We are a home-care service that builds its own field equipment. Some of our clients cannot leave their beds and have to call a helper for every drink, book or medicine box. We need a wheeled base with a robot arm that the client drives from the bed by camera picture. It fetches these things on small trays, which we already own. Each tray has an upright round handle, 30 to 40 mm across.

The robot works indoors on dry, hard floors at 10 to 35 °C, among beds, tables and door frames. Ramps are laid over door sills. It joins the infrared data network already in the rooms. It charges from our 24 V wheelchair chargers, whose three-pole plug (IEC 61076-2-103) ties the third pole to minus.

Anyone nearby must be able to stop it by hand. A stop or a power cut must not drop the tray, and motion may return only after a separate, deliberate act. After a stop, a helper must be able to free a trapped person.

Our own staff assemble and repair it, so worn or failed units must come out singly.

| Need | Target or limit |
|---|---|
| Robots built a year | 1 |
| Loaded tray | 3 kg |
| Where the handle stands | 700 to 1,100 mm above the floor, 400 mm ahead of the base |
| Overall width | 600 mm at most (700 mm doorway, 50 mm each side) |
| Turning round, arm drawn in and empty | within a 1,100 mm corridor |
| Travel | 0.4 m/s on the level; ramps of 1:12, driven and held |
| Mass | 90 kg at most, for two people and a van ramp |
| Fetching between charges | 90 minutes |
| Supply | 24 V |
| Bought parts and outside work | 25,000 euros, without our own hours |

# The design

**What the brief asks in numbers**

The worst arm load is a 3 kg tray held straight out. I estimate 4 kg for the upper arm, 3 kg for the forearm and 2 kg for the hand. That gives about 60 N m at the shoulder, 28 at the elbow and 9 at the wrist. I budget 70 kg for the robot but size the base for 80 kg plus the tray. On a 1:12 ramp it then pulls back with 83 × 9.81 × 0.083 = 68 N.

**A base that turns in a corridor**

1. *Driven wheels near mid-length.* Wheels at one end would need only two castors. With the axle 300 mm ahead of the middle, though, the rear end would sweep more than 1,400 mm. I put the axle 44 mm ahead of the middle of an 800 mm deck and cut the corners. The deck then sweeps about 975 mm. The arm, turned back by 150°, stays inside that circle. The deck is 520 mm wide, and the wheels outside it make up 599 mm. At 600 mm, end play in the axle bearings and swing arms would take them up to 1 mm over the limit.

2. *Sprung wheels, four castors.* Fixed wheels would hang free at the foot of a ramp. There the castors leave them 12.7 mm short driving forward and 13.0 mm reversing. Each wheel therefore rides on an arm pivoted 210 mm behind the axle, and ±3.7° gives 13.5 mm each way. A 58 N spring and the drive's own weight put about 118 N on each wheel, and 93 N at full drop. Pulling forward uphill then takes about 13 N off each wheel, so the ramp asks for friction of 34/80 = 0.425.

3. *Bolted frame.* A welded frame needs a jig, and the arm's seat must be machined afterwards. For one robot I saw four 40 × 40 aluminium extrusions to 486 mm and bolt them between a 5 mm and a 10 mm aluminium plate. Painted plywood decks cover the plates. The arm's eight M8 bolts pass through aluminium sleeves in the plywood and thread into the 10 mm plate, so the wood carries no clamping force.

4. *Batteries low and behind.* Two 12 V, 18 Ah blocks balance the arm, which stands 225 mm ahead of the middle. Computers draw about 85 W through the converter, brakes and contactor 53 W, and motors perhaps 30 W. At 75 % of 432 Wh that is 1.9 hours. Blocks of 12 Ah would give 1.3 hours, which is too little.

**An arm for bedside heights**

5. *Three pitch joints on a turning waist.* A lift column would spare the motors the arm's weight, but a rigid one would always stand about as high as the highest tray. A jointed arm folds down. The shoulder is 718 mm up, the links are 300 mm each, and the handle sits 219 mm beyond the wrist. With the hand level at 1,100 mm, the handle can be 507 mm ahead of the deck. Links of 250 mm would reach only 367 mm.

6. *Motor beside the joint.* A shoulder motor in line with its axis would add 118 mm to the 98 mm between the cheeks. I lay the motor across the fork's base and drive a strain wave reducer through a 3:1 toothed belt. The joint is then 160 mm wide over its covers.

7. *One joint design in three sizes.* Shoulder, elbow and wrist share their layout, and the waist takes the shoulder's reducer and main bearing. With one robot a year, the cost aim rules out castings and their tooling. The joints' bodies and shafts are milled or turned from bar and plate, and the shoulder's hub, trunnion and input shaft are made again for the waist.

| Axis | Needs, N m | Motor through gearing at ⅔ efficiency | Reducer, average / peak | Brake holds |
|---|---|---|---|---|
| Waist | 5 (level arm on a ramp) | 35 | 108 / 176 | none |
| Shoulder | 60 | 106 | 108 / 176 | 290 |
| Elbow | 28 | 53 | 49 / 92 | 145 |
| Wrist | 9 | 17 | 39 / 54 | 42 |
| Each wheel | 5 (ramp and 0.5 m/s²) | 10, rated output | in the gear motor | 5 |

I rate the shoulder at 98 N m and the elbow at 48, inside their reducers' averages. The waist bearing takes the arm's tilting moment: 2 × 60/0.0745 = 1.6 kN against a rating of 24.3 kN. The pitch joints' bearings carry at most 120 N of weight, from both sides. The one on the belt's side slides out of the barrel with its cheek; bonded there, it would lock the reducer in. A collar on the cheek's trunnion keeps its outer ring from creeping out. The upper tube is 90 mm across with a 3 mm wall. Through its row of screw holes it sees about 13 MPa at the shoulder's 176 N m limit. The holes' edges see about three times that, 40 MPa, against a yield strength of some 240 MPa.

**A hand that keeps hold**

8. *A screw between motor and fingers.* A 10 W gear motor turns an M6 screw, which pushes a two-sided rack between two pinions. The thread's lead angle of 3.4° is well below its friction angle, so the tray stays gripped without power or a brake.

9. *Right-angled, leather-faced Vs.* They centre the handle. With 60 N a finger, four pads carry 42 N each, and friction of 0.4 holds 68 N against the tray's 29 N. The pads' outer edges open to 78 mm, so the driver may miss a 40 mm handle by 19 mm either way.

**Stopping, and getting someone free**

10. *One line feeds everything that permits powered motion.* Four stop buttons, a watchdog relay and a self-holding relay feed the contactor, the brakes and the amplifiers' enable. Each side of the cart has a button; with the rear and left ones alone, people in front or on the right would have to reach round it. Breaking the line closes the brakes, and only the reset button restores it. The charger's third pole drops the watchdog relay, so the robot cannot drive off while plugged in.

11. *Brake release by hand.* Three momentary buttons free shoulder, elbow or wrist after a stop, with a resistor across the motor to slow the fall. A 3 mm key in the screw's tip opens the fingers.

**Cables across moving joints**

12. *A rolling loop at the waist.* A slip ring would need dozens of ways and would bar ready-fitted plugs. ±150° is enough, so a split gland and a clip hold the ends of a loop round the turret. The harness stays outside the arm and parts at each joint's motor connector.

**Making**

- Decks and rims: plywood, routed. Corner strips: beech, sawn and drilled.
- Posts and rails: slotted extrusion, sawn. Only the posts' ends are tapped.
- Plates, shelves, racks, panels and covers: aluminium sheet or plate, laser-cut. Bends are square, with an inside radius no smaller than the sheet's thickness.
- Cheeks, barrels, fork bases, turret, swing arms and fingers: aluminium 6061, milled. Internal corners are rounded for the cutter.
- Hubs, flange, wheels and clamp rings: aluminium, turned. Axles and input shafts: steel C45, turned.
- Pivot and finger pins: tool steel, turned, hardened and ground.
- Arm tubes: stock tube, with both ends bored 0.6 mm larger to fit the spigots.
- Bought: motors, reducers, bearings, seals, belts, castors, tyres, batteries, computer, image processor, modem, camera, switches and connectors.

**Assembly and service**

1. Glue the rims and sleeves to the boards; screw the base plate to the lower one.
2. Fit castors, battery tray and both wheel drives, then posts.
3. Build the shelf with its electronics on the bench, lower it in, and add the corner strips.
4. Add the upper plate with its stop panels, then the top deck.
5. Slide in the batteries from the rear and strap them. They come out the same way once their leads are unscrewed.
6. Bolt on the waist and turret, then work outward joint by joint to the hand and camera.
7. Lay in the harness, test stops and brakes, and home each axis.

**Check against the brief**

- *3 kg tray:* met by calculation on every axis, with 98, 48 and 17 N m at shoulder, elbow and wrist against 60, 28 and 9; grip to be tested with the real handles, also hours after a power cut, as leather creeps.
- *Handle position:* met, √(600² − 382²) + 219 − 175 = 507 mm ahead at 1,100 mm and more at 700 mm, where 400 mm is asked.
- *Width:* not shown. It is 599 mm over the wheels, and end play in the axle bearings and swing arms can add 0.5 mm a side: 599 + 2 × 0.5 = 600 mm. A 700 mm doorway then leaves 50 mm each side. That leaves no margin on 600 mm for the pieces' own tolerances, and 1.5 mm between tyre and deck. Narrower wheels and tyres must make room, and width and gap are to be measured.
- *Turning:* met, 2 × √(444² + 200²) = about 975 mm in a 1,100 mm corridor.
- *Travel:* met on the level, 0.5 m/s against 0.4. On the ramp the motors can push with 2 × 10/0.09 = 222 N and the brakes hold 111 N against 68 N; tyre grip is to be tested. A sill with a ramp on each side can lift the drive wheels 311/12 = 26 mm above the castors' line. They have 13.5 mm, so the robot would rock on higher sills, and the swing arms need more travel.
- *Mass:* to be weighed. The budget is 70 kg, and the pieces may add up to 80.
- *90 minutes:* to be tested; 1.9 hours estimated.
- *24 V and charger:* voltage and plug met, by two 12 V blocks in series and a three-pole socket to IEC 61076-2-103; the charger's current is to be checked against the batteries' limit.
- *Stop and freeing:* freeing is missed with a flat battery; the rest is to be tested, including how fast a released arm sinks and whether people on all four sides reach a stop button.
- *Single repair:* missed for the bonded upper arm and forearm tubes. The arm's motors and reducers, the boards and the batteries come out singly. The tubes need closer spigots without compound; whether their screws then stand the reducers' peak torque must be tested.
- *Network and climate:* an infrared adapter and a camera are fitted. Whether picture and commands get through the rooms' network, and how warm electronics and motors run at 35 °C, is to be tested.
- *Cost:* not costed. Bought parts and outside work must be priced against the 25,000 euros before release. Shared joint parts, stock extrusion, plywood and the absence of tooling serve it.

Weak spots that must change:

- With the loaded arm out sideways, only about 16 N m of righting moment is left, a cross-fall of 3°. Ramps must be driven with the arm ahead. The computer must keep an arm that points aside drawn in; how far has to be worked out for a 1:12 cross-fall.
- The release buttons need a live battery. A small reserve battery must feed them when it is flat.
- The joint brakes act through the belts, so a torn belt lets that joint fall. Brakes and encoders must sit on the reducers' input shafts, where a third of the table's torque still suffices; the joints grow wider. The computer must break the stop line as soon as an encoder shows a joint straying from its command, as the brakes are open while the robot runs.
- The waist has no brake. It needs the wrist's, which holds 0.14 × 160 = 22 N m, and a release button of its own; whether a helper can then push the arm round must be tested. The reserve battery must come first, as a flat battery would otherwise leave the waist locked too.
- There is no bumper or distance sensor; the driver relies on one camera. Contact edges front and rear must break the stop line; how deep has to be worked out.

Next, as the model that follows has none of these changes yet:

1. Draw in and test those for stopping, freeing, tipping and falling; they hold up its release.
2. Make the arm's tubes come out singly, narrow the wheels and tyres and give the swing arms more travel before release too; the brief asks for single repair, 600 mm and ramps over sills.

design.py (build123d, millimetres) builds the pieces and their assembly, and ends with product, the parts list, where each made piece names the folder of its shop programs. Its other words: bodies: what moves as one, the first standing still; joins: how the copies of a body hold; joints: a tree, each at 0 in the pose drawn; stops: copies that meet at the end of a range; couples: gears, screws, belts and cables; rolls: how it runs on the floor; springs: their two ends; cables: drawn only; order: each copy with the way it comes from, and how far; show: about six seconds of the product at work; along: threaded on before the wire is fixed; yearly: how many are made in a year; spec: the ratings, loads, sizes and flows of such a product; drives: what moves each axis; tools: tool points with their payload. Part 1 of 5:

FILE: design.py
"""Fetching robot: a two-wheeled cart with a four-axis arm, a two-finger hand and a wrist camera."""

import math
from types import SimpleNamespace as Sizes

from build123d import *


# ---------------------------------------------------------------- general sizes
PLAY, WIDE_PLAY = 0.04, 0.12  # comes off every pilot; off the tubes' spigots and the waist housing
BOND = 0.03  # room for the retaining compound round a bonded bearing
SLIDE = 0.02  # room round a support bearing's outer ring, which slides out of the barrel with the drive cheek
COLLAR_GAP = 0.3  # between that ring and the trunnion's collar, which shuts it in without rubbing
TIGHT = 0.02  # comes off the reamer for a pressed pin
LEAD = 0.5  # lead-in chamfer
EDGE_BREAK = 0.3  # on the cut edges that a hand meets, unless the piece is tumbled
PITCH = {3: 0.5, 4: 0.7, 5: 0.8, 6: 1.0, 8: 1.25, 10: 1.5, 12: 1.0}  # ISO coarse; M12 is fine
CLEAR = {3: 3.4, 4: 4.5, 5: 5.5, 6: 6.6, 8: 9, 10: 11}  # ISO 273 clearance holes
COUNTERBORE = {3: 6.5, 4: 8, 5: 9.5, 6: 11, 8: 15}
DOWEL, DOWEL_L = 4, 12  # ISO 2338
DOWEL_SLOT = 5  # the second dowel of a pair enters a slot of this length, which points at the first
CLIP_T, CLIP_REACH = 1.2, 8  # nylon P-clips: the band, and from the cable's side to the screw


def circle_of(pcd, count, start=0):
    return [(pcd / 2 * math.cos(a), pcd / 2 * math.sin(a)) for a in (math.radians(start + 360 * k / count) for k in range(count))]


def polar(radius, angle):
    return circle_of(2 * radius, 1, angle)[0]


def grid(xs, ys):
    return [(x, y) for x in xs for y in ys]


def both(size):
    return (-size, size)


def shifted(points, *centres):
    return [(x + u, y + v) for u, v in centres for x, y in points]


# ---------------------------------------------------------------- cart
CART_L, CART_H, DECK_W = 800, 550, 520
FRONT_CUT, REAR_CUT = (50, 50), (160, 60)  # the decks' corners, along and across
DECK_EDGE, DECK_R, EASE = 40, 10, 1.5
BOARD_T, RIM_H, RIM_W = 12, 30, 12  # plywood
REBATE = BOARD_T + RIM_H - DECK_EDGE
FLOOR_GAP = 25
BASE_T, BACKING_T = 5, 10  # aluminium plates on the two boards
BASE_Z = FLOOR_GAP + BOARD_T + BASE_T
BACKING_Z = CART_H - BOARD_T - BACKING_T
BASE_SCREWS = [*grid((-368, -182, 40, 300), both(30)), *grid((44,), both(215))]
BASE_WINDOWS = [((-306, 0), 88, 140), ((-55, 0), 100, 160)]  # under the batteries
BACKING_WINDOWS = [((-52, 0), 276, 410), ((205, -175), 170, 64), ((205, 175), 170, 64)]
BACKING_TAIL, TAIL_WINDOW = 40, ((-281, 0), 86, 50)  # half the width of the tail that carries the rear stop panel
SLEEVE_BORE, SLEEVE_D, SLEEVE_SEAT = 10.5, 16, 16.2  # sleeves carry the main bolts' clamping force through the plywood

PROFILE, SLOT_PITCH, POST_THREAD, POST_TAPPED = 40, 20, 10, 25  # 40 x 40 extrusion with two slots 5 a face, for M5 slot nuts
STUD_END, STUD_L, STUD_THREAD = 20, 35, 26  # DIN 835: the end goes in until the plain shank seats in the post's mouth, which leaves 11 in the cap nut
SLOT_W, SLOT_LIP, SLOT_WIDE, SLOT_DEEP = 5, 1.8, 11, 6.3
REAR_X, FRONT_X, POST_Y = -218, 314, 227
POSTS = grid((REAR_X, FRONT_X), both(POST_Y))
POST_L = BACKING_Z - BASE_Z
RAIL_L = 2 * POST_Y - PROFILE - 0.4
ANGLE, ANGLE_T, ANGLE_W, ANGLE_HOLE = 40, 5, 36, 25

STRIP_L, STRIP_PITCH, STRIP_FLOOR = POST_L + BACKING_T, 92, 7
STRIP_SCREWS = [k * STRIP_PITCH for k in range(-2, 3)]
FRONT_STRIP = [(0, -20), (3, -20), (43, 20), (0, 20)]  # sections, from the middle of the post's face
REAR_STRIP = [(0, -19), (12, -16), (12, 20), (0, 20)]

SHELF_Z, SHELF_T, SHELF_R, SHELF_LIP = 222, 4, 5, 28
SHELF_REAR, SHELF_FRONT, SHELF_HALF, SHELF_TAIL, SHELF_NOSE = -340, 384, 240, 222, 204
RAIL_Z = SHELF_Z - SHELF_T - PROFILE / 2
RAIL_SCREW_Y = 130
SHELF_SCREWS = grid((REAR_X + SLOT_PITCH / 2, FRONT_X - SLOT_PITCH / 2), both(RAIL_SCREW_Y))
SHELF_WAYS, SHELF_WAY_D = [(195, 125), (20, 35), (146, -224)], 20  # cable holes
SHELF_WINDOWS = [((-110, 100), 140, 140), ((-276, -115), 56, 130)]  # air for the boxes
CLEAT, CLEAT_AT, CLEAT_HOLES = (142, 34, 10), (5, -233), grid(both(55), (7,))

# boxes on the shelf: length, width, height; where they stand
PROCESSOR = Sizes(size=(176, 170, 90), at=(-246, -115), feet=grid(both(68), both(65)))
COMPUTER = Sizes(size=(250, 200, 153), at=(-147, 100), feet=grid(both(105), both(80)))
CONVERTER = Sizes(size=(120, 80, 42), at=(100, 95), feet=grid(both(45), both(25)))
BUS = Sizes(size=(60, 70, 26), at=(70, 185), feet=grid((0,), both(25)))  # like the next three, it has its screws and fuses on top
CONTACTOR = Sizes(size=(50, 56, 42), at=(140, 188), feet=grid((0,), both(18)))
FUSE = Sizes(size=(26, 56, 24), at=(235, 188), feet=grid((0,), both(18)))
LOGIC_FUSE = Sizes(size=FUSE.size, at=(192, 188), feet=FUSE.feet)
MODEM = Sizes(size=(166, 160, 50), at=(-145, -42), feet=grid(both(65), (-62, 18)))
UPPER_Z, UPPER_T = SHELF_Z + COMPUTER.size[2], 3
UPPER, UPPER_AT = (230, 344), (-139, 22)
UPPER_SCREWS = shifted(grid(both(85), (-30, 80)), COMPUTER.at)
UPPER_WINDOWS = [((-147, 130), 140, 90), ((-145, -64), 100, 110)]  # air
PILLAR_D, PILLARS = 12, grid((-140, -42), (-138,))
PLUG, PLUGS = (36, 20, 14), [(98, -222), (345, -93)]  # white harness connectors
ARM_PLUGS = [(112, -8), (112, 22)]  # part the shoulder's and the elbow's cable at the arm's foot
BATTERY_PLUG, BATTERY_PLUG_AT = (26, 20, 46), (-128, -236)

SHEET_T, SHEET_R, FOOT = 2, 2, 24  # racks, panels and battery tray
RACK_DEEP, RACK_H, RACK_FACE, RACK_Y = 170, 186, 50, -200
RACKS_X, POWER_X = (-8, 150), 80
FOOT_HOLES = grid((-15,), (25, 150))
PCB, PCB_T, PCB_HOLES, STANDOFF = (72, 80), 1.6, grid(both(32), both(36)), 8
PCB_PLACES = [(50, 142), (128, 142), (50, 57), (128, 57)]  # on a rack's web
PCB_WINDOW = (48, 54)  # air behind each board
AMPLIFIER_PLUGS = Sizes(supply=(-15, -32), motor=(10, -32), command=(-11, 35), encoder=(16, 35), release=(23.5, 16.5))  # keyed, entered from above
STOP_PLUGS = Sizes(supply=(-22, -32), button=(-11, -32), coil=(0, -32), brakes=(11, -32), reset=(22, -32), watchdog=(0, 34), inhibit=(-18, 34))
CHOPPER_PLUGS = Sizes(supply=(-15, -32), resistor=(10, -32))  # two ways and three, so that they cannot be swapped
RESISTOR = Sizes(size=(29, 50, 16), at=(106, -150), feet=[(-10.7, -19.85), (10.7, 19.85)], foot_t=2.5, body=14, tags=36)  # 50 W housing; the shelf cools it
BATTERY_FUSE = Sizes(size=FUSE.size, at=(-120, -140))  # on the base plate
PANEL_AT, PANEL_H = (-326, 195), 96  # faces the rear
PANEL_HOLE, PANEL_HOLES = 22.3, grid((35, 88, 135), (58,))  # IEC 60947 22 mm cut-outs
# Four button panels hang under the top deck, clear of the turning arm; the stop buttons' heads end flush with the deck's edge
HANGER_T, HANGER_H, HANGER_FOOT, BUTTON_DROP, STOP_RISE, STOP_DEPTH = 4, 112, 30, 82, 39, 47
REAR_PANEL = Sizes(length=70, at=(STOP_RISE + HANGER_T - CART_L / 2, 0), screws=grid((-16,), both(24)), stop=0, releases=())
SIDE_PANEL = Sizes(length=188, at=(194, DECK_W / 2 - STOP_RISE), screws=grid((-16,), (-84, 20, 84)), stop=59, releases=(-21, -49, -77))  # shoulder, elbow, wrist
FRONT_PANEL, RIGHT_PANEL = [Sizes(**{**vars(REAR_PANEL), "at": at}) for at in ((CART_L / 2 - STOP_RISE - HANGER_T, 0), (0, STOP_RISE - DECK_W / 2))]
RELEASE_HOLE, RELEASE_DEPTH = 16.2, 33

BATTERY, BATTERY_X, BATTERY_GAP = (181, 167, 77), -182, 12  # 12 V 18 Ah, lying one behind the other
BATTERIES = grid(both((BATTERY[0] + BATTERY_GAP) / 2), (0,))
TRAY_PLAY, TRAY_H, TRAY_WINDOW, TRAY_HOLES = 2.5, 22, (120, 120), grid((0,), both(60))  # the blocks are up to 2 mm over size
TRAY = (2 * (BATTERY[0] + TRAY_PLAY + SHEET_T) + BATTERY_GAP, BATTERY[1] + 2 * (TRAY_PLAY + SHEET_T))  # outside
STRAP_W, STRAP_T, STRAPS = 25, 1.2, grid(both(52), (0,))  # round each block and the tray

CASTOR_D, CASTOR_W, CASTOR_H, CASTOR_TRAIL = 50, 20, 70, 23
CASTOR_PLATE, CASTOR_HOLES = (60, 60, 2), grid(both(24), both(24))
# The castors stand in the corners, as far out as posts and rim allow. With the arm level ahead and 3 kg in the hand, 92 N m still hold the rear ones down.
# With that arm out to the side 16 N m are left, a cross-fall of 3 degrees, so ramps are driven with the arm ahead.
CASTORS, CASTOR_WELL = [*grid((-290,), both(169)), *grid((332,), both(157))], 100
CASTOR_BRACKET, CASTOR_BRACKET_T, CASTOR_LEGS, CASTOR_SPACER_D = 96, 5, grid(both(41), both(41)), 12
CASTOR_TURN = math.degrees(math.atan2(REAR_CUT[1], REAR_CUT[0]))  # the rear brackets lie along the rim

# right wheel drive: x forward from the axle, y up, z outward from the gearbox's face; the left one is its mirror image
WHEEL_D, WHEEL_W, WHEEL_X, TYRE_BORE, TYRE_R = 180, 38, 44, 150, 7
DISH_D, DISH_OUT, DISH_IN, NAVE_D, NAVE_L, NAVE_RING_D, NAVE_RING_Z = 126, 18, 13, 36, 31, 60, 24
WHEEL_WASHER = (17, 30, 3)  # ISO 7089, sunk in the nave; it spreads the axle shoulder's load
DRIVE_Y, WHEEL_Z = 190, 71.5  # the gearbox's face from the cart's middle, and the wheel from it; end play can add 0.5 a side to the 599 over the tyres
AXLE_D, AXLE_SEAT, AXLE_COLLAR = 20.01, 17, 26  # 20 k6 for the bearings
AXLE_BEARING, AXLE_BEARINGS_Z = (20, 42, 12), (3, 30)  # 6004
AXLE_FLOAT = 0.3  # their seat is so much deeper, so that the gearbox's spigot cannot squeeze them
GEARBOX_SQUARE, GEARBOX_FLANGE, GEARBOX_SHAFT, GEARBOX_HOLES = 60, 8, 12, circle_of(70, 4, 45)
DRIVE_D, GEARBOX_L, DRIVE_CAN, DRIVE_BRAKE, DRIVE_ENCODER = 52, 52, 90, 20, 15
SWING_W, BEAM_W, PIVOT, PIVOT_D, PIVOT_R = 46, 24, (-210, -24), 12, 13  # long and low, so that traction changes the wheel's load by under a third
PIVOT_BUSH, SWING_PLAY = (12, 16, 12), 1
PIVOT_PIN = Sizes(d=11.97, length=70, m=4, groove=29)  # ground to 12 f7 for the bushes, which close to H7; a set screw holds it by a groove
PIN_GROOVE = 0.5
TONGUE_END, TONGUE_Y, TONGUE_T, TONGUE_HOLE, SPRING_X = 84, -12, 10, 14, 70
CLEVIS_L, CLEVIS_T, CLEVIS_FOOT, CLEVIS_HOLES, CLEVIS_DOWELS = 36, 10, 8, grid(both(11), both(13)), grid((0,), both(19))
SPRING_OD, SPRING_WIRE, SPRING_L, SPRING_FREE, SPRING_COILS = 22, 2, 81, 138, 20  # 58 N, which puts 118 N on the wheel; the 93 N at full drop still climb a 1:12 ramp
SWING_DOWN, SWING_UP = 3.7, 3.7
TONGUE_Z = WHEEL_D / 2 + TONGUE_Y - TONGUE_T / 2 - BASE_Z  # its underside above the base plate
BUFFER_D, BUFFER_BORE = 24, 9.7
BUFFER_H = round(TONGUE_Z - (SPRING_X + BUFFER_D / 2 - PIVOT[0]) * math.sin(math.radians(SWING_DOWN)), 1)
SPRING_POST = Sizes(stem=10, guide=16, head=26, head_t=4)
SPRING_POST.stop = round(TONGUE_Z + TONGUE_T + (SPRING_X + SPRING_POST.guide / 2 - PIVOT[0]) * math.sin(math.radians(SWING_UP)), 1)
SPRING_POST.length = TONGUE_Z + TONGUE_T + SPRING_L

# ---------------------------------------------------------------- arm
ARM_X, SHOULDER_Z, UPPER_ARM, FOREARM = 225, 718, 300, 300
POSE = Sizes(shoulder=-1.5, elbow=81.5, wrist=10)  # degrees forward, the shoulder from straight up, the others from the link before
WAIST_RANGE, OVERRUN = 150, 3  # the stops lie this far past each range
FLANGE_D, FLANGE_T, FLANGE_BOLTS = 250, 14, circle_of(220, 8, 22.5)
FLANGE_DOWEL, FLANGE_DOWEL_L, FLANGE_DOWELS = 6, 30, [polar(110, 90), polar(110, 180)]  # from the backing plate into the flange
GLAND = Sizes(r=105, angle=-45, way=32, d=38, h=10, ears=(58, 20), screws=grid((0,), both(23)))  # split, so that plugs pass; it grips the arm's three cables
HARNESS_WAY = polar(GLAND.r, GLAND.angle)
HARNESS = [(7, -4, 0), (7, 2.2, -3.4), (6, 2.4, 3.4)]  # shoulder, elbow and forearm cable: diameter, and place in the bundle outward and across
WAIST_HALL_R = 68
WAIST_HALL, WAIST_MAGNET = [polar(WAIST_HALL_R, 180)], [polar(WAIST_HALL_R, 180 - WAIST_RANGE - OVERRUN / 2)]
TURRET_D, TURRET_WALL, TURRET_SIDE, TURRET_FLOOR, TURRET_RING, TURRET_FOOT = 165, 8, 12, 8, 10, 73
TURRET_Z = CART_H + FLANGE_T + 2
TURRET_H, COVER_T = 83, 2  # low enough for the harness to pass over the lid when the arm lies level
LID_SCREWS = [polar((TURRET_D - TURRET_WALL) / 2, a) for a in (-20, 20, 160, 200)]
TURRET_CLIP = Sizes(angle=-30, z=68, d=15)
LANTERN = Sizes(flange=100, screws=circle_of(90, 6), d=72, bore=54, length=53, motor=circle_of(63, 4, 45), seat=3, window=14)
COUPLING_D, COUPLING_L = 30, 35

TUBE_WALL, SPIGOT_L, SPIGOT_WALL, TUBE_SEAT = 3, 18, 7, 0.6  # the tubes' ends are bored out by TUBE_SEAT
TUBE_SCREWS, TUBE_DOWEL = range(0, 360, 60), 90  # a dowel on the far side clocks each tube joint
SHAFT_D, SHAFT_COLLAR, SHAFT_BEARING, KEY, KEY_L = 10, 12.8, (10, 19, 5), 3, 6  # 6800; key to DIN 6885
PILOT_BEARING, PILOT_PLAY, PILOT_RELIEF, SHAFT_THREAD = (4, 9, 4), 0.01, 7, 8  # 684 in the hub: the shaft's tip floats in it, so the wave generator lies between two bearings
SPACER_L, TRUNNION_L, TRUNNION_LIP, SHAFT_WAY = 8, 9.5, 2.5, 15.5
BELT_FLOOR, SUPPORT_W, CUP_WASHER_T, HUB_PILOT, CUP_PILOT = 5, 7, 2, 4, 3
SEAL_ROOM, SEAL_LIP = 0.3, 1.2  # a seal's seat is so much deeper than the seal; the lip behind it bears on the crossed roller's outer ring
CLAMP_GAP = 0.3  # under all that clamps a crossed roller bearing, so that the screws bear on its rings alone
RIM_ROOM = 1.5  # round a flexspline's open end
STOP_PIN, SMALL_STOP_PIN = Sizes(name="Stop pin", d=8, length=16), Sizes(name="Small stop pin", d=5, length=12)
STOP_OUT, STOP_DEEP, WAIST_STOP_R = 4, 3.5, 60  # how far a pin stands out, and its groove's depth
HALL_D, HALL_L, MAGNET_D, MAGNET_L = 6, 10, 4, 2
MOTOR_PLUG, MOTOR_BOOT, MOTOR_BOOT_L = (10, 26, 10), 8, 24  # under each near cover; its boot lies in a notch of the cheek's rim
SMALL_HUB, SMALL_HUB_L, TENSION = 16, 5.5, 2  # motor pulley's hub; the motor slides by TENSION in its slots

# toothed belts: pitch, teeth of both pulleys, and the catalogue's tooth form
HTD = Sizes(name="HTD 3M", pitch=3, small=16, large=48, width=9, face=10.3, flange=1.2, rim=4.7, land=0.38, back=0.8, groove=(2, 1.3, 1.28), shaft=6, recess=2.7)
GT2 = Sizes(name="GT2", pitch=2, small=20, large=60, width=6, face=7, flange=1, rim=3.8, land=0.254, back=0.38, groove=(1.3, 0.8, 0.75), shaft=5, recess=1.5)


class Joint:
    """One size of pitch joint. z is its axis, with the belt on the + side; the fork lies toward -x, the barrel's neck toward +x."""

    def __init__(self, name, **sizes):
        self.name = name
        vars(self).update(sizes)
        cup, (bore, outside, width) = self.cup, self.roller
        self.inner = self.half + 1  # the cheeks' inner faces
        self.end = self.ring_t - self.half  # the barrel's face under the clamp ring
        self.seal_z = self.seal[2] + SEAL_ROOM - self.half  # the floor of the seal's seat
        self.roller_z = self.seal_z + SEAL_LIP
        self.hub_z = self.roller_z - HUB_PILOT
        self.collar = bore + 8
        self.seat_z = self.half - self.wall  # where the circular spline is bolted
        self.spline_z = self.seat_z - cup.w
        self.cup_z = self.seat_z + cup.p - cup.length  # the flexspline's bottom
        self.cup_floor = round(0.084 * cup.pd, 1)
        self.wave_z = self.seat_z + cup.p
        self.pilot_z = self.cup_z + CUP_PILOT - PILOT_BEARING[2]
        self.thread_z, self.thread_end = self.cup_z + CUP_PILOT + 1, self.spline_z - 1.8
        self.journal_z = self.half - 1 - SHAFT_BEARING[2]
        self.pulley_z = self.inner + BELT_FLOOR + 1
        self.pulley_w = self.belt.face + 2 * self.belt.flange
        self.shaft_end = self.pulley_z + self.pulley_w - self.belt.recess - 0.3
        self.neck = self.r + 1
        self.pocket_r = self.stop_r - 6
        self.motor_way = self.motor.d + 5
        self.motor_x = -round(self.centres(), 1)
        self.spline_screws = circle_of(cup.pcd, 12, 15)
        self.cup_screws = circle_of(cup.bottom_pcd, cup.bottom_n)
        self.ring_screws = circle_of(self.ring_pcd, 8, 22.5)
        self.hub_screws = circle_of(self.hub_pcd, self.hub_n, 180 / self.hub_n)
        self.hub_dowel = [(self.hub_pcd / 2, 0)]
        self.trunnion_screws = circle_of((self.support[0] + SHAFT_BEARING[1]) // 2, 4, 45)
        self.motor_screws = shifted(circle_of(self.motor.pcd, 4, 45), (self.motor_x, 0))
        self.bolts = grid(self.bolt_x, both(self.bolt_y))
        self.dowels = {side: grid(((self.bolt_x[0] + self.bolt_x[1]) / 2 + 1.5 * side,), both(self.bolt_y)) for side in both(1)}
        self.cover_screws = [polar(self.cheek_r - 4.5, a) for a in (-120, -45, 45, 120)] + grid((5.5 - self.drop,), both(self.cover_y))
        self.hall = [(-self.ring_pcd / 2, 0)]
        self.magnet = [polar(self.ring_pcd / 2, 180 - self.home - math.copysign(OVERRUN / 2, self.home))]  # sensed from the range's end to the stop
        self.plug = (-self.ring_pcd / 2 - 8.5, self.motor_way / 2 - 15)

    def centres(self):
        """The distance between the pulleys at which the stock belt is taut."""
        belt = self.belt
        free = (self.belt_teeth - (belt.large + belt.small) / 2) * belt.pitch
        return (free + math.sqrt(free**2 - 2 * ((belt.large - belt.small) * belt.pitch / math.pi) ** 2)) / 4


SHOULDER = Joint(
    "Shoulder", swing=(-30, 90), home=-30, r=55, half=48, cheek_r=56, outer=78, cheek_half=46, drop=141, tube=90, ring_t=4, ring_pcd=99, wall=20, idle_floor=10,
    cup=Sizes(size=25, ratio=160, average=108, peak=176, od=85, w=10, pcd=75, m=4, length=37, pd=63.5, boss=40, bore=20, bottom_pcd=30, bottom_n=8, bottom_m=6, p=5.2, hub=25.1, grams=(210, 84, 126)),
    roller=(60, 90, 13), support=(50, 65, SUPPORT_W), seal=(65, 85, 10), lip=80, hub_pcd=46, hub_n=8, hub_m=5, stop=STOP_PIN, stop_r=48, belt=HTD, belt_teeth=100,
    motor=Sizes(watts=90, torque=0.33, rpm=2600, d=54, can=85, pcd=42, m=4, brake=(48, 18), holds=0.6, encoder=(40, 15), grams=(720, 260, 220, 40)),
    bolt_m=6, bolt_x=(-131, -106, -80), bolt_y=37.5, cover_y=22, lengths=Sizes(spline=20, cup=20, ring=12, hub=30, bolt=25, grip=14, motor=12), tube_m=5)
ELBOW = Joint(
    "Elbow", swing=(-120, 120), home=120, r=48, half=38, cheek_r=50, outer=61, cheek_half=43, drop=100, tube=70, ring_t=3, ring_pcd=87, wall=19, idle_floor=7,
    cup=Sizes(size=20, ratio=160, average=49, peak=92, od=70, w=7.5, pcd=62, m=3, length=33.5, pd=50.8, boss=32, bore=16, bottom_pcd=24, bottom_n=8, bottom_m=5, p=4.7, hub=20.9, grams=(140, 56, 84)),
    roller=(50, 80, 13), support=(40, 52, SUPPORT_W), seal=(55, 72, 8), lip=70, hub_pcd=38, hub_n=8, hub_m=4, stop=STOP_PIN, stop_r=41, belt=HTD, belt_teeth=82,
    motor=Sizes(watts=60, torque=0.165, rpm=3500, d=38, can=64, pcd=30, m=3, brake=(37, 18), holds=0.3, encoder=(30, 13), grams=(300, 95, 120, 25)),
    bolt_m=5, bolt_x=(-92, -75), bolt_y=34, cover_y=22, lengths=Sizes(spline=16, cup=16, ring=10, hub=25, bolt=20, grip=10, motor=10), tube_m=4)
WRIST = Joint(
    "Wrist", swing=(-100, 100), home=-100, r=40, half=33, cheek_r=40, outer=51, cheek_half=37, drop=97, tube=65, ring_t=3, ring_pcd=72, wall=14, idle_floor=5,
    cup=Sizes(size=17, ratio=100, average=39, peak=54, od=60, w=6.5, pcd=54, m=3, length=32.5, pd=43.18, boss=27.2, bore=11, bottom_pcd=19, bottom_n=6, bottom_m=5, p=4.6, hub=18.8, grams=(75, 30, 45)),
    roller=(40, 65, 10), support=(35, 47, SUPPORT_W), seal=(45, 62, 8), lip=56, hub_pcd=30, hub_n=6, hub_m=4, stop=SMALL_STOP_PIN, stop_r=34, belt=GT2, belt_teeth=110,
    motor=Sizes(watts=30, torque=0.085, rpm=3400, d=32, can=57, pcd=25, m=3, brake=(32, 14), holds=0.14, encoder=(26, 10), grams=(185, 55, 60, 15)),
    bolt_m=4, bolt_x=(-89, -72), bolt_y=30, cover_y=19, lengths=Sizes(spline=14, cup=14, ring=10, hub=20, bolt=16, grip=8, motor=10), tube_m=4)
JOINTS = (SHOULDER, ELBOW, WRIST)
CHEEK_DOWEL_DEEP = 5.5  # a cheek's hole and slot for the base's dowels
FORK_HOLLOW = 24  # how far a fork base is bored out past its shoulder
UPPER_CLIP = Sizes(x=75, angle=100, d=13)  # along the tube, angle about it, bundle; on the far side
TWIN_CLIP = Sizes(x=25, angles=(-30, 30), d=7)  # they hold both cables side by side, flat on the front of the tube's foot; a third sits on the near cover
FORE_CLIP = Sizes(x=38, angle=220, d=6)
CAMERA_CLIP_D = 3
BRANCH, BRANCH_AT, BRANCH_SCREW = (26, 20, 12), (-91, 16), 6  # under the wrist base, beside the swing of the hand's plug; its screw stands ahead of its middle
HAND_TUBE_WAYS = [(27, -8, 12), (27, -52, 11)]  # the first is tapped M12 x 1 for the hand's socket

# ---------------------------------------------------------------- hand: x from the wrist's axis, z up
HAND_REAR, HAND_FRONT, HAND_W, HAND_H, FINGERTIP = 120, 178, 78, 64, 243
JAW_ROOM, JAW_ROOM_X, JAW_ROOM_R = (71, 43), 139, 5.5
FINGER_X, FINGER_Y, FINGER_H, FINGER_R = 157, 19, 42, 10.5
FINGER_PIN = Sizes(d=5.98, length=60, m=3, groove=13.5)  # ground to 6 f7, and held in the finger like the pivot pin
FINGER_BUSH, FINGER_DOWEL, FINGER_DOWEL_X, FINGER_SLOT = (6, 10, 10), 4, 7, 17
FINGER_BACK, FINGER_IN, JAW_X, JAW_HALF, JAW_IN, JAW_BACK = 4, 5, 62, 18, 11, 12  # a right-angled V, which centres a handle of 30 to 40
NOSE_R, JAW_R = 4, 2  # the blunt tip, and the V's two corners
PAD = (14, 40, 2)
FINGER_SHUT, FINGER_OPEN = -4, 23  # degrees
MODULE, PINION_TEETH, PINION_W, BACKLASH = 1, 24, 12, 0.08
RACK_L, LEAD_SCREW, LEAD_SCREW_END = 25, 6, 176
HAND_KEY_AF, HAND_KEY_L = 3.05, 3.5  # a socket in the screw's tip for a 3 mm ISO 2936 key, which winds the fingers open without power
GRIP_MOTOR = Sizes(x=116, d=28, gear=33, can=38, shaft=6, reach=16, boss=16, screws=circle_of(22, 4))
MOTOR_CUP = Sizes(d=44, bore=22, bay=9, length=12, floor=4, screws=circle_of(37, 4, 45))
THRUST_BEARING, THRUST_X = (10, 26, 8), GRIP_MOTOR.x + MOTOR_CUP.length  # 6000
CAMERA_D, CAMERA_Z, CAMERA_X = 17, 69, (67, 92, 112, 169)  # boot, plug, head, lens
CAMERA_POST = Sizes(x=127, t=12, stem=8, ring=25, foot=42, foot_t=4, screws=grid((0,), both(16.5)))


# ================================================================ features
UP = (Align.CENTER, Align.CENTER, Align.MIN)
CUT = Mode.SUBTRACT
MIDDLE = ((0, 0),)


def disc(d, z0, z1, at=MIDDLE, on=Plane.XY, mode=Mode.ADD):
    with Locations(*[on.location * Pos(x, y, min(z0, z1)) for x, y in at]):
        Cylinder(d / 2, abs(z1 - z0), align=UP, mode=mode)


def taper(d0, z0, d1, z1, at=MIDDLE, on=Plane.XY, mode=Mode.ADD):
    (z0, d0), (z1, d1) = sorted([(z0, d0), (z1, d1)])
    with Locations(*[on.location * Pos(x, y, z0) for x, y in at]):
        Cone(d0 / 2, d1 / 2, z1 - z0, align=UP, mode=mode)


def block(length, width, z0, z1, at=MIDDLE, on=Plane.XY, mode=Mode.ADD):
    with Locations(*[on.location * Pos(x, y, min(z0, z1)) for x, y in at]):
        Box(length, width, abs(z1 - z0), align=UP, mode=mode)


def slab(sketch, z0, z1, on=Plane.XY, mode=Mode.ADD):
    extrude(on.offset(z0) * sketch, amount=z1 - z0, dir=on.z_dir, mode=mode)


def hole(d, z0, z1, at=MIDDLE, on=Plane.XY):
    disc(d, z0, z1, at, on, CUT)


def seat(d, mouth, floor, at=MIDDLE, on=Plane.XY, lead=LEAD):
    """A bore with a lead-in at its mouth."""
    hole(d, mouth, floor, at, on)
    taper(d + 2 * lead, mouth, d, mouth + math.copysign(lead, floor - mouth), at, on, CUT)


def spigot(d, root, tip, on=Plane.XY, lead=LEAD):
    edge = tip - math.copysign(lead, tip - root)
    disc(d, root, edge, on=on)
    taper(d, edge, d - 2 * lead, tip, on=on)


def tapped(m, mouth, end, at=MIDDLE, on=Plane.XY):
    """A blind thread, with the tap drill's hole beyond it."""
    hole(m, mouth, end, at, on)
    hole(tap_drill(m), end, end + math.copysign(2 * PITCH[m], end - mouth), at, on)


def tap_drill(m):
    return round(m - PITCH[m] + 0.01, 1)


def reamed(d, mouth, end, at=MIDDLE, on=Plane.XY):
    hole(d, mouth, end, at, on)
    hole(round(d - 0.2, 1), end, end + math.copysign(1, end - mouth), at, on)


def countersunk(m, face, back, at=MIDDLE, on=Plane.XY, head=2.24):
    """A hole for an ISO 10642 head."""
    hole(CLEAR[m], face, back, at, on)
    taper(head * m, face, CLEAR[m], face + math.copysign(head * m - CLEAR[m], back - face) / 2, at, on, CUT)


def turned(*corners, mode=Mode.ADD):
    """Revolves an outline of (diameter, z) or (diameter, z, chamfer) about z."""
    points, outline = [Vector(c[0] / 2, c[1]) for c in corners], []
    for k, (point, corner) in enumerate(zip(points, corners)):
        beside = (points[k - 1], points[(k + 1) % len(points)])
        outline += [point + (other - point).normalized() * corner[2] for other in beside] if len(corner) > 2 else [point]
    revolve(Plane.XZ * Face(Wire.make_polygon(outline)), axis=Axis.Z, mode=mode)


def rounded(length, width, radius, at=MIDDLE):
    with BuildSketch() as sketch:
        with Locations(*at):
            RectangleRounded(length, width, radius)
    return sketch.sketch


def slots(length, width, at, turn=0):
    with BuildSketch() as sketch:
        with Locations(*at):
            SlotOverall(length, width, rotation=turn)
    return sketch.sketch


def hexagon(across):
    with BuildSketch() as sketch:
        RegularPolygon(across / 2, 6, major_radius=False)
    return sketch.sketch


def shape(corners):
    """A polygon of (x, y) or (x, y, corner radius)."""
    with BuildSketch() as sketch:
        Polygon(*[c[:2] for c in corners], align=None)
        for x, y, radius in [c for c in corners if len(c) > 2]:
            fillet(sketch.vertices().sort_by_distance((x, y, 0))[0], radius)
    return sketch.sketch


def folded(path, t, radius):
    """The edge of a strip with square bends; the metal lies to the left of the path."""
    points = [Vector(p) for p in path]
    ways = [(b - a).normalized() for a, b in zip(points, points[1:])]
    lefts = [Vector(-w.Y, w.X) * t for w in ways]
    near, far = [path[0]], [tuple(points[0] + lefts[0])[:2]]
    for k, point in enumerate(points[1:-1]):
        turns_left = ways[k].cross(ways[k + 1]).Z > 0
        near.append((point.X, point.Y, radius + t * turns_left))
        far.append((*tuple(point + lefts[k] + lefts[k + 1])[:2], radius + t * (not turns_left)))
    return shape([*near, path[-1], tuple(points[-1] + lefts[-1])[:2], *far[::-1]])


def across(x, angle):
    """A plane at x along a link, whose z points out from the link's axis."""
    return Plane((x, 0, 0), x_dir=(1, 0, 0), z_dir=(0, *polar(1, angle)))


def around(z, angle):
    """A plane at height z, whose own z points out from the z axis."""
    return Plane((0, 0, z), x_dir=(0, 0, 1), z_dir=(*polar(1, angle), 0))


def keyseat(width, depth, d, z0, z1):
    """A round-ended keyseat on the +x side of a shaft."""
    slab(slots(z1 - z0, width, [((z0 + z1) / 2, 0)]), d / 2 - depth, d, around(0, 0), CUT)


def keyway(width, reach, z0, z1):
    block(reach, width, z0, z1, [(reach / 2, 0)], mode=CUT)


# ================================================================ cart: made pieces
DRIVES = [Location(Plane((WHEEL_X, side * DRIVE_Y, WHEEL_D / 2), x_dir=(-side, 0, 0), z_dir=(0, side, 0))) for side in (-1, 1)]


def under_drives(points):
    """Where points (x, z) of the two wheel drives lie in the cart's plan."""
    return [(WHEEL_X + x, side * (DRIVE_Y + z)) for side in both(1) for x, z in points]


def in_plan(places, points):
    return [tuple((place * Pos(x, y)).position)[:2] for place in places for x, y in points]


CLEVIS_SCREWS, CLEVIS_PINS = [under_drives(shifted(points, (PIVOT[0], SWING_W / 2))) for points in (CLEVIS_HOLES, CLEVIS_DOWELS)]
SPRING_SCREWS = under_drives([(SPRING_X, SWING_W / 2)])
TRAY_SCREWS = shifted(TRAY_HOLES, (BATTERY_X, 0))
UNDER_SCREWS = [BATTERY_PLUG_AT, *shifted(FUSE.feet, BATTERY_FUSE.at)]
CASTOR_PLACES = [Pos(x, y) * Rot(0, 0, math.copysign(CASTOR_TURN, y) * (x < 0)) for x, y in CASTORS]
CASTOR_SCREWS = in_plan(CASTOR_PLACES, CASTOR_LEGS)
REAR_PANEL_PLACE, SIDE_PANEL_PLACE, FRONT_PANEL_PLACE, RIGHT_PANEL_PLACE = [
    Location(Plane((*panel.at, BACKING_Z), x_dir=way, z_dir=(0, 0, -1)))
    for panel, way in ((REAR_PANEL, (-1, 0, 0)), (SIDE_PANEL, (0, -1, 0)), (FRONT_PANEL, (1, 0, 0)), (RIGHT_PANEL, (0, 1, 0)))]
HANGER_SCREWS = in_plan((REAR_PANEL_PLACE, FRONT_PANEL_PLACE, RIGHT_PANEL_PLACE), REAR_PANEL.screws) + in_plan([SIDE_PANEL_PLACE], SIDE_PANEL.screws)
ARM_BOLTS, ARM_DOWELS = [shifted(points, (ARM_X, 0)) for points in (FLANGE_BOLTS, FLANGE_DOWELS)]
RACK_PLACES = [Pos(x, RACK_Y, SHELF_Z) for x in RACKS_X]
POWER_PLACE = Pos(POWER_X, RACK_Y, SHELF_Z)
PANEL_PLACE = Pos(*PANEL_AT, SHELF_Z) * Rot(0, 0, 180)
FOOT_SCREWS = in_plan((*RACK_PLACES, POWER_PLACE, PANEL_PLACE), FOOT_HOLES)
BOX_SCREWS = [p for box in (PROCESSOR, COMPUTER, CONVERTER, BUS, CONTACTOR, FUSE, LOGIC_FUSE) for p in shifted(box.feet, box.at)] + PLUGS + ARM_PLUGS


def deck_outline(inset=0):
    x, y = CART_L / 2, DECK_W / 2
    side = [(-x, y - REAR_CUT[1]), (REAR_CUT[0] - x, y), (x - FRONT_CUT[0], y), (x, y - FRONT_CUT[1])]
    with BuildSketch() as sketch:
        Polygon(*[(u, -v) for u, v in side], *side[::-1], align=None)
        if inset:
            offset(amount=-inset, kind=Kind.INTERSECTION)
        fillet(sketch.vertices(), DECK_R)
    return sketch.sketch


def windows(places, t):
    for at, length, width in places:
        slab(rounded(length, width, 20, [at]), 0, t, mode=CUT)


def make_bottom_board():
    with BuildPart() as board:
        slab(deck_outline(), 0, BOARD_T - REBATE)
        slab(deck_outline(RIM_W + 0.1), 0, BOARD_T)
        hole(CASTOR_WELL, 0, BOARD_T, CASTORS)
        hole(SLEEVE_SEAT, 0, BOARD_T, POSTS)
        hole(16, 0, BOARD_T, [*CLEVIS_SCREWS, *SPRING_SCREWS, *UNDER_SCREWS])  # room for screw heads
        hole(8, 0, BOARD_T, CASTOR_SCREWS + TRAY_SCREWS)  # and for their tips
        hole(2.8, 0, BOARD_T, BASE_SCREWS)
    return board.part


def make_top_board():
    with BuildPart() as board:
        slab(deck_outline(), REBATE, BOARD_T)
        chamfer(board.edges().group_by(Axis.Z)[-1], EASE)
        slab(deck_outline(RIM_W + 0.1), 0, REBATE)
        hole(SLEEVE_SEAT, 0, BOARD_T, POSTS + ARM_BOLTS)
        hole(FLANGE_DOWEL + 2, 0, BOARD_T, ARM_DOWELS)
        arm_holes(BOARD_T)
    return board.part


def arm_holes(t):
    hole(2 * SHOULDER.r + 4, 0, t, [(ARM_X, 0)])
    hole(GLAND.way + 2, 0, t, shifted([HARNESS_WAY], (ARM_X, 0)))
    hole(HALL_D + 3, 0, t, shifted(WAIST_HALL, (ARM_X, 0)))


def make_deck_sleeve():
    with BuildPart() as sleeve:
        turned((SLEEVE_BORE, 0), (SLEEVE_D, 0, 0.3), (SLEEVE_D, BOARD_T, 0.3), (SLEEVE_BORE, BOARD_T))
    return sleeve.part


def make_deck_rim():
    with BuildPart() as rim:
        slab(deck_outline(), 0, RIM_H)
        slab(deck_outline(RIM_W), 0, RIM_H, mode=CUT)
    return rim.part


def make_base_plate():
    with BuildPart() as plate:
        slab(deck_outline(RIM_W + 0.5), 0, BASE_T)
        hole(CASTOR_WELL, 0, BASE_T, CASTORS)
        windows(BASE_WINDOWS, BASE_T)
        slab(rounded(STRAP_W + 4, TRAY[1] + 6, 2, shifted(STRAPS, (BATTERY_X, 0))), 0, BASE_T, mode=CUT)
        hole(DOWEL - TIGHT, 0, BASE_T, CLEVIS_PINS)
        hole(CLEAR[POST_THREAD], 0, BASE_T, POSTS)
        hole(CLEAR[6], 0, BASE_T, CLEVIS_SCREWS + SPRING_SCREWS)
        hole(CLEAR[4], 0, BASE_T, UNDER_SCREWS)
        hole(5, 0, BASE_T, CASTOR_SCREWS + TRAY_SCREWS)
        countersunk(4, BASE_T, 0, BASE_SCREWS, head=2)
    return plate.part


def make_backing_plate():
    rear, front, side, nose = REAR_X - PROFILE / 2, FRONT_X + PROFILE / 2, POST_Y + PROFILE / 2, FRONT_PANEL.at[0]
    half = [(REAR_PANEL.at[0], BACKING_TAIL, 2), (rear, BACKING_TAIL, 10), (rear, side, 2), (front, side, 2), (front, 110, 20), (nose, 70, 20)]
    with BuildPart() as plate:
        slab(shape([(x, -y, r) for x, y, r in half] + half[::-1]), 0, BACKING_T)
        windows([*BACKING_WINDOWS, TAIL_WINDOW], BACKING_T)
        hole(5, 0, BACKING_T, HANGER_SCREWS)
        hole(CLEAR[POST_THREAD], 0, BACKING_T, POSTS)
        hole(8, 0, BACKING_T, ARM_BOLTS)
        hole(FLANGE_DOWEL - TIGHT, 0, BACKING_T, ARM_DOWELS)
        arm_holes(BACKING_T)
    return plate.part


def profile_section():
    """Outline and hollows of the slotted extrusion."""
    face = PROFILE / 2
    flank = [(SLOT_W / 2, 0), (SLOT_W / 2, SLOT_LIP), (SLOT_WIDE / 2, SLOT_LIP), (SLOT_WIDE / 2, 3.5), (2.8, SLOT_DEEP)]
    slot = flank + [(-u, v) for u, v in flank[::-1]]
    side = [(face, face - 1), (face - 1, face)] + [(x + u, face - v) for x in both(SLOT_PITCH / 2)[::-1] for u, v in slot]
    hollow = [(5, 7.4), (9.6, 12), (5, 12), (2.7, 15.5), (2.7, 18.2)]
    hollow += [(-x, y) for x, y in hollow[::-1]]
    quarters = [lambda x, y: (x, y), lambda x, y: (-y, x), lambda x, y: (-x, -y), lambda x, y: (y, -x)]
    return [turn(*p) for turn in quarters for p in side], [[turn(*p) for p in hollow] for turn in quarters]


def extrusion(length):
    outline, hollows = profile_section()
    slab(shape(outline), 0, length)
    for hollow in hollows:
        slab(shape(hollow), 0, length, mode=CUT)
    hole(tap_drill(POST_THREAD), 0, length)


def make_post():
    with BuildPart() as post:
        extrusion(POST_L)
        hole(POST_THREAD, 0, POST_TAPPED)
        hole(POST_THREAD, POST_L - POST_TAPPED, POST_L)
    return post.part


def make_rail():
    with BuildPart() as rail:
        extrusion(RAIL_L)
    return rail.part


ANGLE_HOLES = grid((ANGLE_HOLE,), both(SLOT_PITCH / 2))
ANGLE_LEGS = (Plane((0, 0, 0), x_dir=(1, 0, 0), z_dir=(0, 1, 0)), Plane((0, 0, 0), x_dir=(0, 1, 0), z_dir=(1, 0, 0)))


def make_angle_bracket():
    with BuildPart() as bracket:
        slab(shape([(0, 0), (ANGLE, 0), (ANGLE, ANGLE_T), (ANGLE_T, ANGLE_T), (ANGLE_T, ANGLE), (0, ANGLE)]), *both(ANGLE_W / 2))
        for leg in ANGLE_LEGS:
            hole(CLEAR[5], 0, ANGLE_T, ANGLE_HOLES, leg)
    return bracket.part


STRIP_HOLES = grid((-SLOT_PITCH / 2,), STRIP_SCREWS)


def corner_strip(section):
    with BuildPart() as strip:
        slab(shape(section), *both(STRIP_L / 2))
        hole(CLEAR[5], 0, STRIP_FLOOR, STRIP_HOLES, Plane.YZ)
        hole(COUNTERBORE[5], STRIP_FLOOR, PROFILE, STRIP_HOLES, Plane.YZ)
    return strip.part


def make_front_strip():
    return corner_strip(FRONT_STRIP)


def make_rear_strip():
    return corner_strip(REAR_STRIP)


def make_shelf():
    notch, bend = PROFILE / 2 + 2, SHELF_R + SHELF_T
    rear, front = SHELF_REAR + bend, SHELF_FRONT - bend
    half = [(rear, SHELF_TAIL), (REAR_X - notch - 14, SHELF_TAIL, 3), (REAR_X - notch - 14, SHELF_NOSE, 3), (REAR_X + notch, SHELF_NOSE, 3), (REAR_X + notch, SHELF_HALF, 3),
            (FRONT_X - notch, SHELF_HALF, 3), (FRONT_X - notch, SHELF_NOSE, 3), (front, SHELF_NOSE)]
    with BuildPart() as shelf:
        slab(shape([(x, -y, *r) for x, y, *r in half] + half[::-1]), 0, SHELF_T)
        slab(folded([(rear + 1, SHELF_T), (SHELF_REAR, SHELF_T), (SHELF_REAR, SHELF_T - SHELF_LIP)], SHELF_T, SHELF_R), *both(SHELF_TAIL), Plane.XZ)
        slab(folded([(SHELF_FRONT, SHELF_T - SHELF_LIP), (SHELF_FRONT, SHELF_T), (front - 1, SHELF_T)], SHELF_T, SHELF_R), *both(SHELF_NOSE), Plane.XZ)
        countersunk(5, SHELF_T, 0, SHELF_SCREWS)
        hole(CLEAR[5], 0, SHELF_T, PILLARS)
        hole(CLEAR[4], 0, SHELF_T, BOX_SCREWS)
        hole(4, 0, SHELF_T, FOOT_SCREWS + shifted(CLEAT_HOLES, CLEAT_AT))
        hole(3, 0, SHELF_T, shifted(RESISTOR.feet, RESISTOR.at))
        hole(SHELF_WAY_D, 0, SHELF_T, SHELF_WAYS)
        windows(SHELF_WINDOWS, SHELF_T)
    return shelf.part


def make_edge_cleat():
    with BuildPart() as cleat:
        slab(rounded(*CLEAT[:2], 4), 0, CLEAT[2])
        hole(CLEAR[4], 0, CLEAT[2], CLEAT_HOLES)
    return cleat.part


def make_upper_shelf():
    with BuildPart() as shelf:
        slab(rounded(*UPPER, 6, [UPPER_AT]), 0, UPPER_T)
        hole(CLEAR[4], 0, UPPER_T, UPPER_SCREWS + shifted(MODEM.feet, MODEM.at))
        hole(CLEAR[5], 0, UPPER_T, PILLARS)
        windows(UPPER_WINDOWS, UPPER_T)
    return shelf.part


def make_pillar():
    length = UPPER_Z - SHELF_Z
    with BuildPart() as pillar:
        turned((0, 0), (PILLAR_D, 0, LEAD), (PILLAR_D, length, LEAD), (0, length))
        tapped(5, 0, 12)
        tapped(5, length, length - 12)
    return pillar.part


def upright_plate(height, start=0):
    """A web in the plane x = 0, with a foot toward -x."""
    slab(folded([(-FOOT, 0), (SHEET_T, 0), (SHEET_T, height)], SHEET_T, SHEET_R), -RACK_DEEP, -start, Plane.XZ)
    hole(CLEAR[4], 0, SHEET_T, FOOT_HOLES)


def make_amplifier_rack():
    bend = SHEET_R + SHEET_T
    with BuildPart() as rack:
        upright_plate(RACK_H, bend)
        slab(folded([(0, bend + 1), (0, 0), (RACK_FACE, 0)], SHEET_T, SHEET_R), bend + 4, RACK_H)
        hole(4.2, 0, SHEET_T, shifted(PCB_HOLES, *PCB_PLACES), Plane.YZ)  # for M3 clinch standoffs
        slab(rounded(*PCB_WINDOW, 6, PCB_PLACES), 0, SHEET_T, Plane.YZ, CUT)
    return rack.part


def make_power_panel():
    with BuildPart() as panel:
        upright_plate(RACK_H)
        hole(4.2, 0, SHEET_T, shifted(PCB_HOLES, PCB_PLACES[0], PCB_PLACES[3]), Plane.YZ)
        slab(rounded(*PCB_WINDOW, 6, PCB_PLACES), 0, SHEET_T, Plane.YZ, CUT)
    return panel.part


def make_switch_panel():
    with BuildPart() as panel:
        upright_plate(PANEL_H)
        hole(PANEL_HOLE, 0, SHEET_T, PANEL_HOLES, Plane.YZ)
    return panel.part


def button_panel(panel):
    """A web in the plane x = 0, with a foot toward -x; z points down from the backing plate."""
    with BuildPart() as plate:
        slab(folded([(HANGER_T - HANGER_FOOT, 0), (HANGER_T, 0), (HANGER_T, HANGER_H)], HANGER_T, HANGER_T), *both(panel.length / 2), Plane.XZ)
        fillet(plate.edges().filter_by(Axis.X).group_by(Axis.Z)[-1], 8)
        hole(CLEAR[5], 0, HANGER_T, panel.screws)
        for d, y in [(PANEL_HOLE, panel.stop)] + grid((RELEASE_HOLE,), panel.releases):
            hole(d, 0, HANGER_T, [(y, BUTTON_DROP)], Plane.YZ)
    return plate.part


def make_rear_stop_panel():
    return button_panel(REAR_PANEL)


def make_side_stop_panel():
    return button_panel(SIDE_PANEL)


def circuit_board():
    with BuildPart() as board:
        block(*PCB, 0, PCB_T)
        hole(3.2, 0, PCB_T, PCB_HOLES)
    return board.part


def make_amplifier_board():
    return circuit_board()


def make_small_amplifier_board():
    return circuit_board()


def make_stop_board():
    return circuit_board()


def make_chopper_board():
    return circuit_board()


def make_castor_bracket():
    with BuildPart() as bracket:
        slab(rounded(CASTOR_BRACKET, CASTOR_BRACKET, 6), 0, CASTOR_BRACKET_T)
        hole(CLEAR[5], 0, CASTOR_BRACKET_T, CASTOR_LEGS)
        hole(CLEAR[6], 0, CASTOR_BRACKET_T, CASTOR_HOLES)
    return bracket.part


def make_castor_spacer():
    length = CASTOR_H - BASE_Z
    with BuildPart() as spacer:
        turned((CLEAR[5], 0), (CASTOR_SPACER_D, 0, 0.3), (CASTOR_SPACER_D, length, 0.3), (CLEAR[5], length))
    return spacer.part


def make_battery_tray():
    (x, y), bend = [size / 2 for size in TRAY], SHEET_R + SHEET_T
    with BuildPart() as tray:
        slab(folded([(-x, TRAY_H), (-x, 0), (x, 0), (x, TRAY_H)], SHEET_T, SHEET_R), *both(y - bend - 4), Plane.XZ)
        slab(folded([(-y, TRAY_H), (-y, 0), (y, 0), (y, TRAY_H)], SHEET_T, SHEET_R), *both(x - bend - 4), Plane.YZ)
        hole(CLEAR[5], 0, SHEET_T, TRAY_HOLES)
        windows([(at, *TRAY_WINDOW) for at in BATTERIES], SHEET_T)
    return tray.part


BEAM = (PIVOT[0] + CLEVIS_L / 2 + 2, -GEARBOX_SQUARE / 2 - 12)  # between these the arm is narrow, and passes the battery connector

def swing_arm():
    s, (px, py), (_, seat_d, width) = GEARBOX_SQUARE / 2, PIVOT, AXLE_BEARING
    low, high = TONGUE_Y - TONGUE_T / 2, TONGUE_Y + TONGUE_T / 2
    outline = [(px, py - PIVOT_R), (px + 30, py - PIVOT_R, 100), (-s - 20, -s, 100), (s, -s, 2), (s, low, 7.5), (TONGUE_END, low, 2), (TONGUE_END, high, 2), (s, high, 7.5),
               (s, s, 4), (-s, s, 4), (-s, py + PIVOT_R, 10), (px, py + PIVOT_R)]
    slab(shape(outline), 0, SWING_W)
    disc(2 * PIVOT_R, 0, SWING_W, [PIVOT])
    block(BEAM[1] - BEAM[0], 4 * s, BEAM_W, SWING_W, [(sum(BEAM) / 2, 0)], mode=CUT)
    seat(seat_d, 0, AXLE_BEARINGS_Z[1] + width + AXLE_FLOAT)
    hole(seat_d - 5, 0, SWING_W)
    seat(PIVOT_BUSH[1], 0, SWING_W, [PIVOT])
    taper(PIVOT_BUSH[1] + 2 * LEAD, SWING_W, PIVOT_BUSH[1], SWING_W - LEAD, [PIVOT], mode=CUT)
    tapped(5, 0, 14, GEARBOX_HOLES)
    hole(TONGUE_HOLE, -low, -high, [(SPRING_X, SWING_W / 2)], Plane.XZ)


def make_swing_arm():
    with BuildPart() as arm:
        swing_arm()
    return arm.part


def make_left_swing_arm():
    with BuildPart() as arm:
        swing_arm()
        mirror(about=Plane.YZ, mode=Mode.REPLACE)
    return arm.part


PIVOT_H = WHEEL_D / 2 + PIVOT[1] - BASE_Z
CLEVIS_GAP = SWING_W + 2 * SWING_PLAY


def make_clevis():
    wide = CLEVIS_GAP / 2 + CLEVIS_T
    with BuildPart() as clevis:
        block(CLEVIS_L, 2 * wide, 0, PIVOT_H + PIVOT_R)
        block(CLEVIS_L, CLEVIS_GAP, CLEVIS_FOOT, PIVOT_H + PIVOT_R, mode=CUT)
        hole(6, 0, CLEVIS_FOOT, CLEVIS_HOLES)
        hole(DOWEL + TIGHT, 0, CLEVIS_FOOT, CLEVIS_DOWELS[:1])
        slab(slots(DOWEL_SLOT, DOWEL + TIGHT, CLEVIS_DOWELS[1:], 90), 0, CLEVIS_FOOT, mode=CUT)
        hole(PIVOT_D, *both(wide), [(0, PIVOT_H)], Plane.XZ)
        hole(PIVOT_PIN.m, PIVOT_H, PIVOT_H + PIVOT_R, [(0, -PIVOT_PIN.groove)])
    return clevis.part


def ground_pin(pin):
    """About its middle, with the groove for its set screw toward +z."""
    end, (low, high), neck = pin.length / 2, [pin.groove + z for z in both((pin.m + 1) / 2)], pin.d - 2 * PIN_GROOVE
    with BuildPart() as part:
        turned((0, -end), (pin.d, -end, LEAD), (pin.d, low), (neck, low), (neck, high), (pin.d, high), (pin.d, end, LEAD), (0, end))
    return part.part


def make_pivot_pin():
    return ground_pin(PIVOT_PIN)


def make_spring_post():
    p = SPRING_POST
    top = p.length + p.head_t
    with BuildPart() as post:
        turned((0, 0), (p.stem, 0, LEAD), (p.stem, p.stop), (p.guide, p.stop, 0.3), (p.guide, p.length), (p.head, p.length, LEAD), (p.head, top, LEAD), (0, top))
        tapped(6, 0, 14)
    return post.part


def make_wheel_spring():
    with BuildPart() as spring:
        disc(SPRING_OD, 0, SPRING_L)
        hole(SPRING_OD - 2 * SPRING_WIRE, 0, SPRING_L)
    return spring.part


AXLE_START, AXLE_END = AXLE_BEARINGS_Z[0] + 0.5, WHEEL_Z + NAVE_L - 0.5
WHEEL_KEY, WHEEL_KEY_Z, WHEEL_KEY_L, WHEEL_KEYWAY = 5, WHEEL_Z + 5, 20, AXLE_SEAT / 2 + 2.3  # DIN 6885
GEARBOX_KEY, GEARBOX_KEY_Z, GEARBOX_KEY_L, GEARBOX_KEYWAY, GEARBOX_KEYWAY_L = 4, 6, 14, GEARBOX_SHAFT / 2 + 1.8, 19  # DIN 6885
KEYWAY_RELIEF = 5.5  # a cross hole at the blind keyway's end, for the slotting tool to run out in
RIM_D = TYRE_BORE - 0.1


def make_axle():
    inner, outer = AXLE_BEARINGS_Z[0] + AXLE_BEARING[2], AXLE_BEARINGS_Z[1]
    with BuildPart() as axle:
        turned((0, AXLE_START), (AXLE_D, AXLE_START, LEAD), (AXLE_D, inner), (AXLE_COLLAR, inner, 0.3), (AXLE_COLLAR, outer, 0.3), (AXLE_D, outer),
               (AXLE_D, WHEEL_Z, 0.2), (AXLE_SEAT - 0.02, WHEEL_Z), (AXLE_SEAT - 0.02, AXLE_END, LEAD), (0, AXLE_END))
        reamed(GEARBOX_SHAFT, AXLE_START, AXLE_START + 22)
        keyway(GEARBOX_KEY, GEARBOX_KEYWAY, AXLE_START, AXLE_START + GEARBOX_KEYWAY_L)
        hole(KEYWAY_RELIEF, 0, AXLE_COLLAR, on=around(AXLE_START + GEARBOX_KEYWAY_L, 0))
        keyseat(WHEEL_KEY, 3, AXLE_SEAT, WHEEL_KEY_Z, WHEEL_KEY_Z + WHEEL_KEY_L)
        tapped(8, AXLE_END, AXLE_END - 18)
    return axle.part


def wheel_blank():
    _, d, t = WHEEL_WASHER
    turned((AXLE_SEAT, t, LEAD), (d + 0.5, t), (d + 0.5, 0), (RIM_D, 0, 1), (RIM_D, WHEEL_W, 1), (AXLE_SEAT, WHEEL_W))


def make_wheel():
    with BuildPart() as wheel:
        wheel_blank()
        for floor, face, boss in ((DISH_IN, 0, NAVE_D), (WHEEL_W - DISH_OUT, WHEEL_W, NAVE_RING_D), (NAVE_RING_Z, WHEEL_W, NAVE_D)):
            turned((boss, floor), (DISH_D, floor), (DISH_D, face), (boss, face), mode=CUT)
        hole(DISH_D, NAVE_L, WHEEL_W)
        keyway(WHEEL_KEY, WHEEL_KEYWAY, 0, NAVE_L)
    return wheel.part


# ================================================================ arm: made pieces
def spigot_d(j):
    """The bored ends of the tube that this joint's barrel carries."""
    return j.tube - 2 * TUBE_WALL + TUBE_SEAT


def tube_spigot(j, root, way, hollow, turn=0):
    """The spigot along x that takes that joint's tube, with its radial threads and the dowel's hole."""
    tip = root + way * SPIGOT_L
    spigot(spigot_d(j) - WIDE_PLAY, root, tip, Plane.YZ)
    hole(j.tube - 2 * TUBE_WALL - 2 * SPIGOT_WALL, tip, root - way * hollow, on=Plane.YZ)
    for angle in TUBE_SCREWS:
        hole(j.tube_m, j.tube / 2, j.tube / 2 - TUBE_WALL - SPIGOT_WALL - 1, on=across((root + tip) / 2, angle + turn))
    hole(DOWEL - TIGHT, j.tube / 2, j.tube / 2 - TUBE_WALL - SPIGOT_WALL - 1, on=across((root + tip) / 2, TUBE_DOWEL + turn))


def reducer_bores(j, face, back):
    """Seats of the crossed roller bearing and the circular spline, and the threads round them."""
    seat(j.roller[1], face, j.roller_z + j.roller[2])
    hole(j.cup.od + 1, face, j.spline_z + 1)
    hole(j.cup.od, face, j.seat_z)
    hole(round(j.cup.pd + 2 * RIM_ROOM), face, j.seat_z + RIM_ROOM)
    hole(j.support[1] - 2.5, back, j.seat_z)
    thread = j.seat_z + 3 * j.cup.m
    hole(j.cup.m, j.seat_z, thread, j.spline_screws)
    hole(CLEAR[j.cup.m], thread, back, j.spline_screws)
    tapped(j.cup.m, face, face + j.lengths.ring - j.ring_t + 1.5, j.ring_screws)


def barrel(j):
    with BuildSketch() as outline:
        Circle(j.r)
        Rectangle(j.neck, j.tube, align=(Align.MIN, Align.CENTER))
        fillet([v for v in outline.vertices() if 0 < v.X < j.r and abs(v.Y) > 1], 12)
    with BuildPart() as part:
        slab(outline.sketch, j.end, j.half)
        tube_spigot(j, j.neck, 1, 0)
        reducer_bores(j, j.end, j.half)
        seat(j.support[1] + SLIDE, j.half, j.half - 1.2 - SUPPORT_W)
        reamed(j.stop.d - TIGHT, j.half, j.half + STOP_OUT - j.stop.length, [(j.stop_r, 0)])
    return part.part


def clamp_ring(j):
    d = j.roller[1] - PLAY
    with BuildPart() as ring:
        turned((j.seal[1], -j.half, LEAD), (2 * j.r, -j.half, 0.3), (2 * j.r, j.end - CLAMP_GAP, EDGE_BREAK), (d, j.end - CLAMP_GAP), (d, j.roller_z, 0.3), (j.lip, j.roller_z), (j.lip, j.seal_z), (j.seal[1], j.seal_z))
        countersunk(j.cup.m, -j.half, j.end, j.ring_screws)
        hole(MAGNET_D + 0.1, -j.half, j.end, j.magnet)
    return ring.part
